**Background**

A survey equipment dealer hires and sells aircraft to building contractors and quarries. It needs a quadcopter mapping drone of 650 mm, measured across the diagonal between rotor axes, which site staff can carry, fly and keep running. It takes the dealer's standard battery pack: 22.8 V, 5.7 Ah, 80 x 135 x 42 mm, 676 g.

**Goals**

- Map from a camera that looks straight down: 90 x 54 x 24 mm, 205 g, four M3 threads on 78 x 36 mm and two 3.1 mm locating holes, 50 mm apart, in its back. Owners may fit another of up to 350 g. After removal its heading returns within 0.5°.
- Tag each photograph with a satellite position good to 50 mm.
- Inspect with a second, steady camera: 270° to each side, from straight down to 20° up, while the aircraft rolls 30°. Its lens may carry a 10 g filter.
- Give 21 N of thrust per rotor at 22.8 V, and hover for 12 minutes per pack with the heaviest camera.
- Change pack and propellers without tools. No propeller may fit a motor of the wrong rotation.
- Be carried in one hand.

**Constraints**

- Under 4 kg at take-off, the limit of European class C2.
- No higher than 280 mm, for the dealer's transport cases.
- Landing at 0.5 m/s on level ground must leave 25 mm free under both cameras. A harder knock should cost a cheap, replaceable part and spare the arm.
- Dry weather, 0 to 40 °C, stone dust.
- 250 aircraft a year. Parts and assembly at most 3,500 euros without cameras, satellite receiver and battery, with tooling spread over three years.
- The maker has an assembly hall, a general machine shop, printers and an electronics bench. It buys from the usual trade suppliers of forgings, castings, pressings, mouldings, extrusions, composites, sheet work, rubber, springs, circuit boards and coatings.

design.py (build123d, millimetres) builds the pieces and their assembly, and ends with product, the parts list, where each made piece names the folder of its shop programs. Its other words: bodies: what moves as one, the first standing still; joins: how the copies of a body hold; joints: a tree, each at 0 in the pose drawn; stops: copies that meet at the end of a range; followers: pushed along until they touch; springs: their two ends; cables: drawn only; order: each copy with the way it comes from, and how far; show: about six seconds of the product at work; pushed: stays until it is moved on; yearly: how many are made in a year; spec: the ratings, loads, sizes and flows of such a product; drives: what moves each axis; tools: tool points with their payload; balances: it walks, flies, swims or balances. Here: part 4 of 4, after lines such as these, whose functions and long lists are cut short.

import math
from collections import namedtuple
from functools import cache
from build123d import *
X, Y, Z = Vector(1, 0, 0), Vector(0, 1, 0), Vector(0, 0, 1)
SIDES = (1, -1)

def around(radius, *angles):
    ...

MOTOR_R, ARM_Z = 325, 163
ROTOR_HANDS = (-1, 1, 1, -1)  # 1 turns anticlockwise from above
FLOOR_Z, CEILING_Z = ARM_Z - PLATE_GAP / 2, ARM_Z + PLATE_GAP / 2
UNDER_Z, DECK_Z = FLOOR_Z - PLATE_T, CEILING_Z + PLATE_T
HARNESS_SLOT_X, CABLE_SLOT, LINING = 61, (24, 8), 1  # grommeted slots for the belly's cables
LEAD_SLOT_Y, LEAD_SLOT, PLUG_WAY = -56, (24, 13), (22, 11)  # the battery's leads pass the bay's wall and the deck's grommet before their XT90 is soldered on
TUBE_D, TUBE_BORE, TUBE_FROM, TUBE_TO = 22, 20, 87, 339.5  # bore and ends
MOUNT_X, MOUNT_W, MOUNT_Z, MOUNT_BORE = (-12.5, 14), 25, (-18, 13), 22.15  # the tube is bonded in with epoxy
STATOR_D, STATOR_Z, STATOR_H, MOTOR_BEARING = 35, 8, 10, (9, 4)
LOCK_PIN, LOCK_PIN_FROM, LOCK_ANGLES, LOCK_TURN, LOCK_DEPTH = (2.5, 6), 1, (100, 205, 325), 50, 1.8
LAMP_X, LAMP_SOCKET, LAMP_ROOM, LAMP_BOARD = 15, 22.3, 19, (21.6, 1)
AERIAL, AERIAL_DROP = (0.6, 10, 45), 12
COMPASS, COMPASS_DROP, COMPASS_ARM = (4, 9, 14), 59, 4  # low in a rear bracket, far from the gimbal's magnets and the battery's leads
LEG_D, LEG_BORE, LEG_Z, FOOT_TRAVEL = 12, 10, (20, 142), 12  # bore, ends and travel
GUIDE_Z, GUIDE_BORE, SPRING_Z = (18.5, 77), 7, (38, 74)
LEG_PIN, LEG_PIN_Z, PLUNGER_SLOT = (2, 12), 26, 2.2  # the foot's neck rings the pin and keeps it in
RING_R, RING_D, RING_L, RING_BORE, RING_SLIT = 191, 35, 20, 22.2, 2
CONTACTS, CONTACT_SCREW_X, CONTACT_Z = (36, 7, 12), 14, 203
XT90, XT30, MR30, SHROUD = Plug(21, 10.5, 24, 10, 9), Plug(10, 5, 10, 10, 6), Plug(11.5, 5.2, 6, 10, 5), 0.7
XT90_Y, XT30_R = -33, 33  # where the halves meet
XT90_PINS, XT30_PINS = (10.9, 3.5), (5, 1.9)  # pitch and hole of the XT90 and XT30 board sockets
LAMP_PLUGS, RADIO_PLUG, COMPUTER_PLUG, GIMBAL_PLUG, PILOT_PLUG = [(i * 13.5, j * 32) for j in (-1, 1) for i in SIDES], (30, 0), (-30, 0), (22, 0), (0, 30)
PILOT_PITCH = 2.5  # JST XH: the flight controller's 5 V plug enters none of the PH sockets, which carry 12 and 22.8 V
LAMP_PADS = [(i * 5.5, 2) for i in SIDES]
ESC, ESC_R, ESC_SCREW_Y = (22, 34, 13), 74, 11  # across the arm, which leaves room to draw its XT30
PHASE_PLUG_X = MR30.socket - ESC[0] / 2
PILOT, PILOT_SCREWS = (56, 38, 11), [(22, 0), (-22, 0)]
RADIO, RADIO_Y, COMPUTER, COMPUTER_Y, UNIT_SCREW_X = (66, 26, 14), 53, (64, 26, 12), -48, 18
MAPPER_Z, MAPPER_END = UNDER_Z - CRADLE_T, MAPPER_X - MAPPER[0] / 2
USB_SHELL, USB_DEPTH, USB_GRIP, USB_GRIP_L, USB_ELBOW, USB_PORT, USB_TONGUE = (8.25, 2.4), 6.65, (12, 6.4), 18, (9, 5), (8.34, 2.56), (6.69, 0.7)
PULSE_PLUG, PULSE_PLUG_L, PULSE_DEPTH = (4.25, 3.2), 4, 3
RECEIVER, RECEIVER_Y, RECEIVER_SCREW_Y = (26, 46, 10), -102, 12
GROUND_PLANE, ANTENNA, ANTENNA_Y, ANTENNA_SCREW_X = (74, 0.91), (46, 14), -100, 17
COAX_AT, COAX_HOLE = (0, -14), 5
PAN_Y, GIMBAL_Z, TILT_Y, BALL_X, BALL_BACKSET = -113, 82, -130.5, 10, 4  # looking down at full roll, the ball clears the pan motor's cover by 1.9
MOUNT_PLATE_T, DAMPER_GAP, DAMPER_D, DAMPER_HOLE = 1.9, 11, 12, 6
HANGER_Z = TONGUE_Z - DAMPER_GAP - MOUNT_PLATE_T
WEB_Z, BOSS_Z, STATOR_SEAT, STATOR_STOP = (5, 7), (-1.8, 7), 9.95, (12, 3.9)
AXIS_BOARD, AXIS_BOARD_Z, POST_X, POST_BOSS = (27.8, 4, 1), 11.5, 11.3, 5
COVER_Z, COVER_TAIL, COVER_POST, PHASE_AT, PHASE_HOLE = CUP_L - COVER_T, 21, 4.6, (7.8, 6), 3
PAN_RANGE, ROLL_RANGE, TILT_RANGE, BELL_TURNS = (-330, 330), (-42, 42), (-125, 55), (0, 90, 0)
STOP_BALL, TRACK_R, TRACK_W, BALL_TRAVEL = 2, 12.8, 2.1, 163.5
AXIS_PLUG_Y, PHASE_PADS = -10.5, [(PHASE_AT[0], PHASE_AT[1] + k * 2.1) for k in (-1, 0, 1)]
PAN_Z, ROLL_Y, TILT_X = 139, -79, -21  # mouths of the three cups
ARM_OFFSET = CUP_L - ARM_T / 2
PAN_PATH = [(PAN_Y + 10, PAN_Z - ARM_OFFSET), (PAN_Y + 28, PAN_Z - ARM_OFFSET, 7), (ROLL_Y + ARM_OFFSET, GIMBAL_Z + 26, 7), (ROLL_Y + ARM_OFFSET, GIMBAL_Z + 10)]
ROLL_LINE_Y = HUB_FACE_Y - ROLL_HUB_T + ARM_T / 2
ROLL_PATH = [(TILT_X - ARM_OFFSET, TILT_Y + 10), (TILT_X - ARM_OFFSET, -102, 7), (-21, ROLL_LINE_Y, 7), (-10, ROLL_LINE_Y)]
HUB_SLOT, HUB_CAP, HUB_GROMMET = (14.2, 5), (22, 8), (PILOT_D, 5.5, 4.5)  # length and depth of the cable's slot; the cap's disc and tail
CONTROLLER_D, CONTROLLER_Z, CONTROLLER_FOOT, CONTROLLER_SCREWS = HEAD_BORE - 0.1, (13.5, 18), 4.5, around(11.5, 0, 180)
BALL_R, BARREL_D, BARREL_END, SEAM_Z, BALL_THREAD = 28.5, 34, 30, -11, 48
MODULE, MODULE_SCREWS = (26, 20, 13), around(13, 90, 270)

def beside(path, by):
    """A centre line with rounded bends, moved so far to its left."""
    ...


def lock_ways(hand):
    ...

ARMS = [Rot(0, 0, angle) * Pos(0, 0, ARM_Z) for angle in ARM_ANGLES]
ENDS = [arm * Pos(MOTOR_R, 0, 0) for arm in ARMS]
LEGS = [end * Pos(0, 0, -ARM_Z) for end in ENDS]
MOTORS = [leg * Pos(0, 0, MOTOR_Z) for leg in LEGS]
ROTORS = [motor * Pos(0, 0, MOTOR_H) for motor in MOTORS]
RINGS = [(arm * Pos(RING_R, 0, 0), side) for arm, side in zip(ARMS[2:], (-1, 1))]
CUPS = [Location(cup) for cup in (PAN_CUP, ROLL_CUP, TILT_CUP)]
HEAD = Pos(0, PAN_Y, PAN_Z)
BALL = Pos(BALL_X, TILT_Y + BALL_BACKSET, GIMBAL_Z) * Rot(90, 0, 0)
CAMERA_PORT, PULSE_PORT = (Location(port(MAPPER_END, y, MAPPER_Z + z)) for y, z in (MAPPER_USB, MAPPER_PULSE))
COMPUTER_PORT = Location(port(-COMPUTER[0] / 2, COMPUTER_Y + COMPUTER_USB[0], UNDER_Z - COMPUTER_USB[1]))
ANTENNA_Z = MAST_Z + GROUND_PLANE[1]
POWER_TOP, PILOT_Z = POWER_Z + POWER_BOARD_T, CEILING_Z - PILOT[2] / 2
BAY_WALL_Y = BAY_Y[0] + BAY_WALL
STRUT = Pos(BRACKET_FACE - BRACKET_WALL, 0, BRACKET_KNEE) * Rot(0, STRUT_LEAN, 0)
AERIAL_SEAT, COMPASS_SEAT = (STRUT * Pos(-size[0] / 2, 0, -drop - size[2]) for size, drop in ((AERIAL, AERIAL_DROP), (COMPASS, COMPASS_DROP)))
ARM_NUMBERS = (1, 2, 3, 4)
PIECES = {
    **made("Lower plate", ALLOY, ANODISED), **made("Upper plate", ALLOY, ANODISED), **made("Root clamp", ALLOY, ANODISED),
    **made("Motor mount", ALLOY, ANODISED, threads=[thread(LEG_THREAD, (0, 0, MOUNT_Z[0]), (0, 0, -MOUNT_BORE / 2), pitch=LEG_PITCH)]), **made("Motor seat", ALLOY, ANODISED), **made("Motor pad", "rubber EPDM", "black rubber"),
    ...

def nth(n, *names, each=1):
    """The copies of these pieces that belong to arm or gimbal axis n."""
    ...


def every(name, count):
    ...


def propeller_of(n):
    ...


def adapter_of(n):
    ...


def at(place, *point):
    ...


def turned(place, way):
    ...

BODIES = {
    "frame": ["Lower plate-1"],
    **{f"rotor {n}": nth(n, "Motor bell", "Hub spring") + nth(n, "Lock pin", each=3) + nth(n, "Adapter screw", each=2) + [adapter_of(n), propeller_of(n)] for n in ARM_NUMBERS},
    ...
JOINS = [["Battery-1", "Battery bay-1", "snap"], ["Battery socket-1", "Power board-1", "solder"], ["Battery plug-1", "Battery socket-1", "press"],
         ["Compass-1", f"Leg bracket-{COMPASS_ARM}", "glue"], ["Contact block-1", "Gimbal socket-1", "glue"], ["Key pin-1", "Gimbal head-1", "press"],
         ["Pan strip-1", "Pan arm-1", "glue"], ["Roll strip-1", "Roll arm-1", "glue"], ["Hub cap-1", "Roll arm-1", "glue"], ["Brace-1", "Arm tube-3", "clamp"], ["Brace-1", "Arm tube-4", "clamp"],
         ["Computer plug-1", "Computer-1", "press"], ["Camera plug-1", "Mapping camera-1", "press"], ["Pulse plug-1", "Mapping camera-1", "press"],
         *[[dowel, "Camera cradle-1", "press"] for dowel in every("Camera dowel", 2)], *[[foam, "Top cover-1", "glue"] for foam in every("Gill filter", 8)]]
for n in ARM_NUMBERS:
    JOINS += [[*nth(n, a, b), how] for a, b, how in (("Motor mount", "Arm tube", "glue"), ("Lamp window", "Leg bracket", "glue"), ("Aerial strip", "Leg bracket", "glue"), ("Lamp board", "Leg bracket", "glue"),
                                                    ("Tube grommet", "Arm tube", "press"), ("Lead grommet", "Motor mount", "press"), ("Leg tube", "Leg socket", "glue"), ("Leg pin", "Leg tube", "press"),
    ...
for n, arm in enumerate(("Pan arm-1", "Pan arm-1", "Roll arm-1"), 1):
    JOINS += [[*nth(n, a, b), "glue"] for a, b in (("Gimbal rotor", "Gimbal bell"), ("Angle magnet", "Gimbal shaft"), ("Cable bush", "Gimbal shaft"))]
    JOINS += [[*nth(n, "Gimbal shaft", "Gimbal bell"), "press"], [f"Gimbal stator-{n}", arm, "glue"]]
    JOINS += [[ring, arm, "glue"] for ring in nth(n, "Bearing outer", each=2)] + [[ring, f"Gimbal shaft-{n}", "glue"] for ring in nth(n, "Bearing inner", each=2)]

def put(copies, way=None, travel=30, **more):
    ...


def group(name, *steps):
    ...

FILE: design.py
def arm_steps(n):
    out, side = Vector(turned(ARMS[n - 1], X)), Vector(turned(ARMS[n - 1], Y))
    one = lambda name: f"{name}-{n}"
    bracket_screws, brace, compass = nth(n, "Bracket screw", each=2), [put("Brace-1", -out, 125)] * (n == 3), [put("Compass-1", -out)] * (n == COMPASS_ARM)
    pins = [put(pin, turned(ARMS[n - 1], way)) for pin, way in zip(nth(n, "Lock pin", each=3), lock_ways(ROTOR_HANDS[n - 1]))]
    return [
        group(one("motor"), put(nth(n, "Motor base", "Motor windings", "Motor bell") + nth(n, "Motor bearing", each=2)), put(one("Motor pad"), -Z), put(one("Motor seat"), -Z), put(nth(n, "Motor screw", each=4), -Z),
              put(adapter_of(n), Z), put(nth(n, "Adapter screw", each=2), Z), put(one("Hub spring"), Z), *pins),
        group(one("plunger"), put(one("Foot plunger")), put(one("Foot buffer"), Z, 40), put(one("Drag ring"), Z)),
        group(one("leg"), put(one("Leg tube")), put(one("Leg socket"), Z), put(one("Leg guide"), -Z, 70), put(one("Foot spring"), -Z, 70), put("@" + one("plunger"), -Z, 45),
              put(one("Leg pin"), side), put(one("Foot"), -Z, 35)),
        group(one("bracket"), put(one("Leg bracket")), put(one("Lamp window"), out), put(one("Aerial strip"), -out), *compass, put(one("Lamp board"), -out)),
        group(one("arm"), put(one("Arm tube")), put(one("Motor mount"), out, 35), put(nth(n, "Stay sleeve", each=2), Z), put(one("Lead grommet"), Z), put(one("Tube grommet"), -out),
              put("@" + one("motor"), Z), put(nth(n, "Stay screw", each=2), -Z, 40), put("@" + one("leg"), -Z), put("@" + one("bracket"), out, 40), put(bracket_screws[0], side), put(bracket_screws[1], -side), *brace),
        put("@" + one("arm"), out, 130), put(nth(n, "Pinch screw", "Tube lock screw", each=2), side),
        *([put(nth(n - 2, "Brace screw", each=2), side * RINGS[n - 3][1])] if n > 2 else []),
    ]


def plug_steps(n):
    """Each plug comes down beside its socket, and is pushed home along the arm."""
    out = Vector(turned(ARMS[n - 1], X))
    return [put(f"{name}-{n}", path=[list(out * (size.stroke + 1)), list(Z * 30)]) for name, size in (("Controller plug", XT30), ("Phase plug", MR30))]


def joint_steps(n):
    """The stator side of gimbal axis n, its rotor, what goes on the shaft once it is through, and what closes the cup once it is wired."""
    inward = Vector(turned(CUPS[n - 1], Z))
    outers, inners = nth(n, "Bearing outer", each=2), nth(n, "Bearing inner", each=2)
    return ([put(f"Gimbal stator-{n}", -inward, 14), put([outers[0], inners[0]], -inward, 14), put([outers[1], inners[1]], inward, 16)],
            [group(f"bell {n}", put(f"Gimbal bell-{n}"), put(f"Gimbal shaft-{n}", -inward, 20), put(f"Cable bush-{n}", inward, 20), put(f"Gimbal rotor-{n}", inward, 20)), put(f"@bell {n}", inward, 20), put(nth(n, "Bell screw", each=2), inward, 20)],
            [put(copy, inward, 16) for copy in nth(n, "Preload washer", "Circlip", "Angle magnet", "Axis board")],
            [put(f"Motor cover-{n}", path=[list(inward * 5), list(-Vector(turned(CUPS[n - 1], Y)) * 45)]), put(nth(n, "Cup screw", each=2), inward, 12)])


(PAN_STATOR, PAN_ROTOR, PAN_LOCK, PAN_CLOSE), (ROLL_STATOR, ROLL_ROTOR, ROLL_LOCK, ROLL_CLOSE), (TILT_STATOR, TILT_ROTOR, TILT_LOCK, TILT_CLOSE) = map(joint_steps, (1, 2, 3))
ORDER = [
    put("Lower plate-1"), put(every("Slot grommet", 2), Z), put(every("Root clamp", 8), Z), put(every("Lower clamp screw", 12), -Z),
    put("Radio-1", -Z), put("Computer-1", -Z), put(every("Unit screw", 4), Z),
    put(every("Board standoff", 4), Z), put(every("Standoff screw", 4), -Z),
    *[step for n in ARM_NUMBERS for step in arm_steps(n)],
    group("power", put("Power board-1"), put(["Battery socket-1", *every("Controller socket", 4)], Z)), put("@power", Z, 40), put(every("Board screw", 4), Z),
    put(every("Motor controller", 4), Z, 40), put(every("Controller screw", 8), -Z), *[step for n in ARM_NUMBERS for step in plug_steps(n)], put("Computer plug-1", -X, 15),
    group("antenna", put("Ground plane-1"), put("Survey antenna-1", Z), put(every("Antenna screw", 2), -Z)),
    group("hanger", put("Gimbal socket-1"), put("Contact block-1", -Z), group("collar", put("Twist collar-1"), put("Collar ring-1", -Z)), put("@collar", Z),
          put("Gimbal hanger-1", Z), put(every("Socket screw", 3), Z)),
    group("nose", put("Gimbal tongue-1"), put("Receiver-1", Z), put(every("Mast spacer", 3), Z), put(every("Survey screw", 5), -Z), put(every("Damper", 4), -Z), put("@hanger", -Z),
          put(every("Drop pin", 4), Z), put(every("Drop washer", 4), -Z)),
    group("bay", put("Battery bay-1"), put("Battery contacts-1", Y, 130), put(every("Contact screw", 2), -Y)),
    group("deck", put("Upper plate-1"), put("Deck grommet-1", Z), put("Flight controller-1", -Z), put(every("Pilot screw", 2), Z),
          put("@nose", -Z, 50), put(every("Tongue screw", 4), Z), put(every("Tongue nut", 4), -Z), put("@antenna", Z), put(every("Mast screw", 3), Z),
          put("@bay", Z), put(every("Frame spacer", 4), -Z), put(every("Bay screw", 4), Z, 50)),
    put("@deck", Z, 50), put(every("Upper clamp screw", 12), Z), put("Battery plug-1", path=[[0, -46, 0], [0, 0, -50]]),
    group("shell", put("Shell-1"), put(every("Panel insert", 4), -Z), put(nth(1, "Well sleeve", each=4), -Z, 40)), put("@shell", -Z, 105), put(every("Shell screw", 4), -Z, 40),
    # The camera's two leads hang out of the belly and are plugged in there; their slack goes back into the bay on the right.
    group("mapper", put("Camera cradle-1"), put(every("Camera dowel", 2), -Z), put("Mapping camera-1", -Z), put(every("Camera screw", 4), Z), put(["Camera plug-1", "Pulse plug-1"], -X, 20)),
    put("@mapper", -Z, 60), put(every("Cradle screw", 4), -Z, 40), put("Belly panel-1", -Z), put(every("Panel screw", 4), -Z),
    group("cover", put("Top cover-1"), put(every("Gill filter", 8), Z, 45), put(nth(2, "Well sleeve", each=4), Z, 65)), put("@cover", Z, 60), put(every("Cover screw", 4), Z, 65),
    group("head", put("Gimbal head-1"), put("Key pin-1", Z), *PAN_ROTOR),
    group("roll arm", put("Roll arm-1"), *TILT_STATOR, *ROLL_ROTOR, put("Hub grommet-1", -Y, 10)),
    group("ball", put("Ball front-1"), *TILT_ROTOR, put("Camera module-1", Y, 45), put(every("Module screw", 2), Y, 45)),
    group("gimbal", put("Pan arm-1"), *PAN_STATOR, *ROLL_STATOR, put("Stop ball-1", Z, 14), put("@head", Z, 20), *PAN_LOCK, put("@roll arm", -Y, 20), *ROLL_LOCK, put("@ball", X, 50), *TILT_LOCK,
          # Head, cups, grooves, hub and ball are all still open: the harness is laid from the camera upward, coiled in the head, plugged in and tried. Only then are they closed.
          put("Gimbal controller-1", Z), put(every("Head screw", 2), Z), *PAN_CLOSE, *ROLL_CLOSE, *TILT_CLOSE,
          put("Hub cap-1", path=[[0, -3, 0], [0, 0, -40]]), put("Roll strip-1", path=[[0, 0, 12], [-40, 0, 0]]), put("Pan strip-1", -X), put("Ball back-1", path=[[0, 5, 0], [0, 0, -60]])),
    put("@gimbal", -Z, 60), put("Battery-1", Y, 140),
    # Each propeller is turned while it is held down against its spring, and then let up into its notches.
    *[put(propeller_of(n), Z, 20, turn={"at": at(ROTORS[n - 1], 0, 0, 0), "axis": [0, 0, 1], "angle": LOCK_TURN * ROTOR_HANDS[n - 1]}) for n in ARM_NUMBERS],
]


# ---- Cables
RED, BLACK, GREY, BLUE = "red rubber", "black rubber", "grey rubber", "blue rubber"
BEND = 3.6  # bend radius in diameters
RISER, RECEIVER_BACK = HARNESS_SLOT_X - 1.2, RECEIVER_Y + RECEIVER[1] / 2


class Curve(tuple):
    """A point that a cable passes in a steady curve, and not round a corner."""


def lead(d, finish, *way):
    """A cable in straight runs and round bends; a body's name among the points passes it on to that body."""
    body, marks, steady = "frame", [], [isinstance(item, Curve) for item in way if not isinstance(item, str)]
    for item in way:
        if isinstance(item, str):
            body = item
        else:
            marks.append((body, Vector(item)))
    runs = [(b - a).normalized() for (_, a), (_, b) in zip(marks, marks[1:])]
    through = [(*marks[0], runs[0])]
    for (body, corner), curved, before, after in zip(marks[1:], steady[1:], runs, runs[1:]):
        half = math.radians(before.get_angle(after)) / 2
        reach, middle = 0 if curved else BEND * d * math.tan(half), (before + after).normalized()
        crown = (body, corner + (after - before) * (reach / 2 / (1 + math.cos(half))), middle)
        through += [(body, corner - before * reach, before), crown, (body, corner + after * reach, after)] if reach > 0.2 else [crown]
    through.append((*marks[-1], runs[-1]))
    return {"d": d, "finish": finish, "through": [[body, [round(v, 2) for v in point], [round(v, 3) for v in way]] for body, point, way in through]}


def placed(place, *points):
    return [at(place, *point) for point in points]


def arm_leads(n):
    arm, end, motor, (lamp_x, lamp_y) = ARMS[n - 1], ENDS[n - 1], MOTORS[n - 1], LAMP_PLUGS[n - 1]
    i, j = math.copysign(1, lamp_x), math.copysign(1, lamp_y)
    plug_z, lid_z, esc_in, esc_out = POWER_TOP + XT30.height / 2 - ARM_Z, FLOOR_Z + ESC[2] - ARM_Z, ESC_R - ESC[0] / 2, ESC_R + ESC[0] / 2
    # Every XT30 has its plus pole on the arm's -y side, so all four controllers have the same pair of leads.
    bow = lambda y, r, wide, inlet: [(u, -v, plug_z) for u, v in ((XT30_R + XT30.plug, y), (r, y), (r, wide), (inlet, wide), (inlet, ESC[1] / 2))]  # slack to draw the plug
    feeds = [lead(2.3, RED, *placed(arm, *bow(2.5, 56, 28.5, ESC_R + 6))), lead(2.3, BLACK, *placed(arm, *bow(-2.5, 58.6, 25.9, ESC_R + 2)))]
    phases = [lead(2, colour, at(arm, ESC_R + PHASE_PLUG_X + MR30.plug, pin, lid_z + MR30.height / 2), *placed(end, (-13, y, z), (x, rise, z), (x, rise, MOUNT_Z[1] + 1.6)), at(motor, 1.9 * x, 15.5, 2.8))
              for colour, pin, y, z, x, rise in ((RED, -3.5, -4.6, -3.8, 0, -1.4), (BLACK, 0, 5, -3.8, -1.1, 0.4), (BLUE, 3.5, 5.2, -5.9, 1.1, 0.4))]
    inlet = at(arm, esc_in + 2, -12 * i * j, lid_z)
    signal = lead(1.5, GREY, (i * PILOT[0] / 2, j * 15, PILOT_Z), (i * 36, j * 15, PILOT_Z), (*inlet[:2], PILOT_Z), inlet)
    # Red runs from pin 1 of the lamp's socket to the lamp's plus pad; above the socket the inner wire passes over the outer.
    lamps = [lead(1, colour, (lamp_x + j * pole / 2, lamp_y, POWER_TOP), (lamp_x + j * pole / 2, lamp_y, ARM_Z + 5.1 - 0.6 * i * j * pole), at(arm, esc_out, y / 2, 4.5), *placed(end, (-40, y, z), (LAMP_X, y, z)))
             for colour, pole, (y, z) in zip((RED, BLACK), SIDES, LAMP_PADS)]
    riser, port_y, port_z = (i * (HARNESS_SLOT_X + 1.5), j * 8), RADIO_Y + 8 - 2 * j, UNDER_Z - 8 + 3 * j
    aerial = lead(1.1, GREY, (i * RADIO[0] / 2, port_y, port_z), (riser[0], port_y, port_z), (*riser, port_z), (*riser, ARM_Z + 6), *placed(arm, (esc_out - 6, -4, 6), (TUBE_FROM + 10, -4, 6), (RING_R, -8.5, -1)),
                  *placed(end, (-20, -3.6, -8), (10, -3.6, -8), (13.5, -0.6, -6.3), (20, -0.3, -6.3)), at(end * AERIAL_SEAT, -AERIAL[0] / 2, 0, AERIAL[2]))
    return [*feeds, *phases, signal, *lamps, aerial]


def compass_leads():
    """Two twisted pairs, supply and CAN, from the flight controller through an arm and down its bracket beside the aerial."""
    arm, end = ARMS[COMPASS_ARM - 1], ENDS[COMPASS_ARM - 1]
    return [lead(1, colour, (-PILOT[0] / 2, 9 + 1.2 * k, PILOT_Z), (-40, 9 + 1.2 * k, PILOT_Z), *placed(arm, (ESC_R, 1.2 * k, 7.5), (TUBE_FROM + 10, 1.2 * k, 7.5), (RING_R, 7.4 + 1.1 * k, -1)),
                 *placed(end, (-20, 3.3 + 1.1 * k, -8), (10, 3.3 + 1.1 * k, -8), (13.5, 0.7, -7.4 - 1.1 * k), (19.5 - 1.1 * k, 0.7, -7.4 - 1.1 * k)),
                 *placed(end * STRUT, *[(-2 - 1.1 * k, y, -drop) for y, drop in ((1, 0), (7, AERIAL_DROP), (7, COMPASS_DROP - 9), (2, COMPASS_DROP))]))
            for k, colour in enumerate((BLACK, GREY))]


def to_belly(side, y, port_y, port_z, half_width):
    """Down through a harness slot and into the end of a unit under the lower plate."""
    x = side * RISER
    return [(x, y, port_z), (x, port_y, port_z), (side * half_width, port_y, port_z)]


def frame_leads():
    block_z, pilot_y, plug_z = HANGER_Z + MOUNT_PLATE_T, -PILOT[1] / 2, POWER_TOP + XT90.height / 2
    leads = [
        lead(1.8, GREY, (0, BAY_WALL_Y, CONTACT_Z), (0, LEAD_SLOT_Y, CONTACT_Z), (0, LEAD_SLOT_Y, PILOT_Z), (0, pilot_y, PILOT_Z)),
        lead(1.8, GREY, (PILOT[0] / 2, 1, PILOT_Z), (RISER, 1, PILOT_Z), *to_belly(1, 1, RADIO_Y - 5, UNDER_Z - 8, RADIO[0] / 2)),
        lead(1.8, GREY, (-PILOT[0] / 2, 3, PILOT_Z), (-RISER, 3, PILOT_Z), *to_belly(-1, 3, COMPUTER_Y + 6, UNDER_Z - 9, COMPUTER[0] / 2)),
        lead(1.5, BLUE, (2.5, PAN_Y + 1.5, block_z), (2.5, PAN_Y + 1.5, PILOT_Z), (14, -70, PILOT_Z), (30, -30, 169), (RISER, -4, 169), *to_belly(1, -4, RADIO_Y, UNDER_Z - 11.5, RADIO[0] / 2)),
        lead(1.5, GREY, (-2.5, PAN_Y + 1.5, block_z), (-2.5, PAN_Y + 1.5, PILOT_Z), (-15, -70, PILOT_Z), (-15, pilot_y, PILOT_Z)),
        lead(1.8, BLACK, (COAX_AT[0], ANTENNA_Y + COAX_AT[1], ANTENNA_Z), (COAX_AT[0], ANTENNA_Y + COAX_AT[1], CEILING_Z + RECEIVER[2])),
    ]
    for i, colour, data in zip(SIDES, (RED, BLACK), (BLACK, GREY)):
        leads += [
            lead(3.5, colour, *[(-i * XT90_PINS[0] / 2, y, z) for y, z in ((BAY_WALL_Y, CONTACT_Z), (LEAD_SLOT_Y, CONTACT_Z), (LEAD_SLOT_Y, plug_z), (XT90_Y - XT90.plug, plug_z))]),
            lead(1.1, colour, *[(i * PILOT_PITCH / 2, y, z) for y, z in ((PILOT_PLUG[1], POWER_TOP), (PILOT_PLUG[1], PILOT_Z), (-pilot_y, PILOT_Z))]),
            lead(1.1, colour, (RADIO_PLUG[0], i, POWER_TOP), (RADIO_PLUG[0], i, ARM_Z), (RISER, 5 + i, ARM_Z), *to_belly(1, 5 + i, RADIO_Y - 9, UNDER_Z - 4.5 + i, RADIO[0] / 2)),
            lead(1.1, colour, (COMPUTER_PLUG[0], -i, POWER_TOP), (COMPUTER_PLUG[0], -i, ARM_Z), (-RISER, -3 - i, ARM_Z), *to_belly(-1, -3 - i, COMPUTER_Y + 9, UNDER_Z - 5 + i, COMPUTER[0] / 2)),
            lead(1.8, data, (i * 8.5, RECEIVER_BACK, 187), (i * 8.5, LEAD_SLOT_Y, 187), (i * 8.5, LEAD_SLOT_Y, PILOT_Z), (i * 8.5, pilot_y, PILOT_Z)),
        ]
        for pin in (i, 3 * i):
            x, z = GIMBAL_PLUG[0], 164.4 + 0.6 * pin
            leads += [lead(1.1, colour, (x, pin, POWER_TOP), (x, pin, z), (x - 2, -45, z), (0.6 * pin, -88, 171), (0.6 * pin, PAN_Y - 2, 171), (0.6 * pin, PAN_Y - 2, block_z))]
    return leads

def camera_leads():
    """Each lies in a service loop, which lets the camera hang 60 under its place while it is plugged in."""
    usb, host = at(CAMERA_PORT, USB_GRIP[0] / 2 + USB_ELBOW[1], 0, USB_ELBOW[0] / 2), at(COMPUTER_PORT, 0, 0, USB_GRIP_L)
    pulse, event = at(PULSE_PORT, 0, 0, PULSE_PLUG_L - PULSE_DEPTH), (-5.6, LEAD_SLOT_Y - 3.5)
    usb_loop, pulse_loop = [(usb[0], -16), (-69.5, -16), (-69.5, 32), (-91.5, 32)], [(pulse[0] - 5, pulse[1]), (pulse[0] - 5, 52), (-RISER, 52), (-RISER, 7)]
    return [lead(3, BLACK, usb, *[(*p, usb[2]) for p in usb_loop], (usb_loop[-1][0], *host[1:]), host),
            lead(1.1, BLUE, pulse, *[(*p, pulse[2]) for p in pulse_loop], (*pulse_loop[-1], 166), (*event, 166), (*event, 186), (event[0], RECEIVER_BACK, 186))]


# Single wires, all made for flexing: 12 V and ground (30 AWG, 40 strands of 0.04) and the bus (36 AWG, alike) for each axis board, then supply and two micro
# coaxials (42 AWG) for the camera. They fill 23% of the pan shaft's liner. Their crimped contacts are threaded through the shafts, and then clicked into the plugs' housings.
SUPPLY_D, SIGNAL_D = 0.45, 0.3
AXIS_WIRES = [(SIGNAL_D, GREY), (SUPPLY_D, BLACK), (SUPPLY_D, RED)]  # along the cup's x: bus on pin 3, ground on pin 2, 12 V on pin 1
HARNESS = AXIS_WIRES * 3 + [(SUPPLY_D, RED), (SUPPLY_D, BLACK), (SIGNAL_D, BLUE), (SIGNAL_D, BLUE)]
# Under the controller they lie as a clock spring, two wires thick and seven high, which takes 70% of the pan's turn: at the stops a strand is bent by 0.1% and sheared by 0.13%.
HARNESS_R, COIL_R, COIL_Z, COIL_PITCH, COIL_TURNS = 1.1, 8.6, 9.7, 1.4, 2  # in the liner; the coil's outer radius, lowest row, pitch and least turns
COIL_STEP, COIL_PINS, COIL_LEAD = 45, 7, 80  # degrees between the coil's points, between the controller's pins, and from the band to the liner


def clock_spring(k, leaves):
    """A wire's way in the head's frame, from the controller inward. In the last turn each wire leaves the band at its own angle."""
    sweep, z = 360 * COIL_TURNS + leaves % 360, COIL_Z + SUPPLY_D * (k // 2)
    spot = lambda angle: around(COIL_R - SUPPLY_D * (k % 2) - COIL_PITCH * angle / 360, angle)[0]
    count = round(sweep / COIL_STEP)
    return [(*spot(COIL_PINS * (k // 2 - 3)), CONTROLLER_Z[0]), *[(*spot(sweep * n / count), z) for n in range(1, count + 1)]]


def harness_wire(k):
    """From the gimbal controller through each hollow shaft and each arm's groove, as far as the wire's own plug."""
    (pan, roll, tilt), goal, pin = CUPS, k // 3, k % 3 - 1
    column, layer = 0.5 * ((k - 3) // 2 - 2), 0.3 * SIDES[k % 2]
    lid, plug_z = COVER_Z - 0.9 + layer, AXIS_BOARD_Z + AXIS_BOARD[2] + 0.7
    angle = lambda first: 270 + 360 * (k - first - 1) / (len(HARNESS) - first)
    in_shaft = lambda cup, first, z: at(cup, *around(HARNESS_R, angle(first))[0], z)
    in_slot = lambda cup: at(cup, column, 14, ARM_OFFSET + layer)
    to_plug = lambda cup, *before: placed(cup, *[(x, y, plug_z) for x, y in (*before, (1.2 * pin, -5), (1.2 * pin, AXIS_PLUG_Y))])
    *coil, last = clock_spring(k, 180 - angle(0) - COIL_LEAD)
    way = [*[Curve(at(HEAD, *p)) for p in coil], at(HEAD, *last), in_shaft(pan, 0, -last[2]), "pan arm", in_shaft(pan, 0, lid)]
    if goal == 0:
        return way + to_plug(pan)
    way += [in_slot(pan), *[(-column, y, z) for y, z, _ in beside(PAN_PATH, -layer)[1:3]], in_slot(roll)]
    if goal == 1:
        return way + to_plug(roll, (0.6 * pin - 3.6, 0))
    way += [in_shaft(roll, 6, lid), "roll arm", in_shaft(roll, 6, ROLL_LINE_Y - ROLL_Y - 1.5 + layer), (2 - HUB_SLOT[0], ROLL_LINE_Y - layer, GIMBAL_Z + column)]
    way += [*[(x, y, GIMBAL_Z + column) for x, y, _ in beside(ROLL_PATH, layer)[2:0:-1]], in_slot(tilt)]
    if goal == 2:
        return way + to_plug(tilt, (0.6 * pin - 3.6, 0))
    return way + [in_shaft(tilt, 9, lid), "ball", in_shaft(tilt, 9, TILT_X - BALL_X + MODULE[0] / 2)]


def gimbal_leads():
    leads = [lead(d, colour, *harness_wire(k)) for k, (d, colour) in enumerate(HARNESS)]
    for cup, body in zip(CUPS, ("pan arm", "pan arm", "roll arm")):
        leads += [lead(0.5, colour, body, *placed(cup, (x, y, AXIS_BOARD_Z), (x, PHASE_AT[1] + 0.6 * k, WEB_Z[1] + 1), (x - 0.6, PHASE_AT[1] + 0.6 * k - 0.5, STATOR_STOP[1])))
                  for k, colour, (x, y) in zip((-1, 0, 1), (RED, BLACK, BLUE), PHASE_PADS)]
    return leads


CABLES = [*[cable for n in ARM_NUMBERS for cable in arm_leads(n)], *compass_leads(), *frame_leads(), *camera_leads(), *gimbal_leads()]


def flying(turns, **gimbal):
    return {**{f"rotor {n}": 360 * turns * hand for n, hand in zip(ARM_NUMBERS, ROTOR_HANDS)}, **gimbal}


product = {
    "name": "Survey quadcopter, 650 mm",
    "yearly": 250,
    "pieces": PIECES,
    "bodies": BODIES,
    "joins": JOINS,
    "joints": [
        *[{"name": f"rotor {n}", "type": "hinge", "on": "frame", "moves": f"rotor {n}", "at": at(motor, 0, 0, STATOR_Z), "axis": [0, 0, 1]} for n, motor in zip(ARM_NUMBERS, MOTORS)],
        *[{"name": f"foot {n}", "type": "slide", "on": "frame", "moves": f"foot {n}", "at": at(leg, 0, 0, LEG_PIN_Z), "axis": [0, 0, 1], "range": [0, FOOT_TRAVEL]} for n, leg in zip(ARM_NUMBERS, LEGS)],
        # From stop to stop; the controller keeps pan within 320 and roll within 40 degrees, and tilt between 120 down and 50 up.
        {"name": "pan", "type": "hinge", "on": "frame", "moves": "pan arm", "at": [0, PAN_Y, PAN_Z], "axis": [0, 0, 1], "range": list(PAN_RANGE)},
        {"name": "roll", "type": "hinge", "on": "pan arm", "moves": "roll arm", "at": [0, ROLL_Y, GIMBAL_Z], "axis": [0, 1, 0], "range": list(ROLL_RANGE)},
        {"name": "tilt", "type": "hinge", "on": "roll arm", "moves": "ball", "at": [TILT_X, TILT_Y, GIMBAL_Z], "axis": [-1, 0, 0], "range": list(TILT_RANGE)},
        {"name": "stop ball", "type": "hinge", "on": "pan arm", "moves": "stop ball", "at": [0, PAN_Y, PAN_Z - WEB_Z[0]], "axis": [0, 0, 1], "range": [-BALL_TRAVEL, BALL_TRAVEL]},
    ],
    "followers": [{"joint": "stop ball", "between": ["Stop ball-1", "Gimbal bell-1"], "pushed": True}],
    "stops": [
        *[{"joint": f"foot {n}", "at": end, "between": nth(n, *pair)} for n in ARM_NUMBERS for end, pair in ((0, ("Foot plunger", "Leg pin")), (FOOT_TRAVEL, ("Foot buffer", "Leg guide")))],
        *[{"joint": joint, "at": end, "between": pair} for joint, ends, pair in (("pan", PAN_RANGE, ["Stop ball-1", "Pan arm-1"]), ("roll", ROLL_RANGE, ["Gimbal bell-2", "Pan arm-1"]),
                                                                                 ("tilt", TILT_RANGE, ["Gimbal bell-3", "Roll arm-1"])) for end in ends],
    ],
    "springs": [{"copy": f"Foot spring-{n}", "from": ["frame", at(leg, 0, 0, SPRING_Z[1])], "to": [f"foot {n}", at(leg, 0, 0, SPRING_Z[0])]} for n, leg in zip(ARM_NUMBERS, LEGS)],
    "drives": [
        *[{"joint": f"rotor {n}", "by": nth(n, "Motor windings", "Motor bell"), "rated": 0.25, "peak": 0.45, "speed": 45000} for n in ARM_NUMBERS],
        *[{"joint": joint, "by": nth(n, "Gimbal stator", "Gimbal rotor"), "rated": 0.03, "peak": 0.06, "speed": speed} for n, (joint, speed) in enumerate((("pan", 180), ("roll", 180), ("tilt", 120)), 1)],
    ],
    "tools": [{"on": "Ball front-1", "at": at(BALL, 0, 0, BARREL_END), "payload_kg": 0.01}, {"on": "Camera cradle-1", "at": [0, 0, MAPPER_Z], "payload_kg": 0.35}],
    "balances": True,  # it flies
    # 22.8 V from the battery, 19 A in hover and 66 A at most: contacts, 12 AWG pair, XT90, power board, an XT30 and 16 AWG pair to each motor
    #   controller, which limits its input to 16 A; an MR30 and three 18 AWG phases through the tube to its motor, 16.5 A at peak torque. The
    #   flight controller's signal lead sets each speed. Radio and computer, and from that the mapping camera, each have a 1 A fuse of their own.
    # 12 V, 4 A from the power board, behind a 4 A fuse at 22.8 V: the lamps through a resettable fuse, and the gimbal, 3.7 A at peak, on two contacts a
    #   pole of plug and contact block. Each axis board (2 A plug) reads its angle magnet, drives three phases of 1.4 A at peak and reports on its bus wire.
    # 5 V, 3 A from the power board, behind a 1 A fuse and on the only XH plug, for flight alone: flight controller, and from it receiver, antenna and compass.
    # A USB-C cable brings the mapping camera 5 V and its trigger, and takes its exposures; a screened lead takes its shutter pulse straight to the receiver's event input.
    # The battery's button switches every rail off; the radio's stick command stops the motors.
    "cables": CABLES,
    "order": ORDER,
    "show": [
        {"light": True, "seconds": 0.3},
        {"move": flying(1), "seconds": 0.6},
        {"move": flying(4, tilt=-45, pan=60), "seconds": 1.3, "steady": True},
        {"move": flying(7, tilt=-90, pan=-60, roll=20), "seconds": 1.3, "steady": True},
        {"move": flying(10, tilt=20, pan=0, roll=-20), "seconds": 1.3, "steady": True},
        {"move": flying(12, tilt=0, roll=0, **{f"foot {n}": 8 for n in ARM_NUMBERS}), "seconds": 0.9, "steady": True},
        {"move": flying(13, **{f"foot {n}": 0 for n in ARM_NUMBERS}), "seconds": 0.6},
    ],
    "spec": {"grams": 3250, "volts": 22.8, "loads": [{"on": base, "newtons": 21, "way": [0, 0, 1]} for base in every("Motor base", 4)]},
}
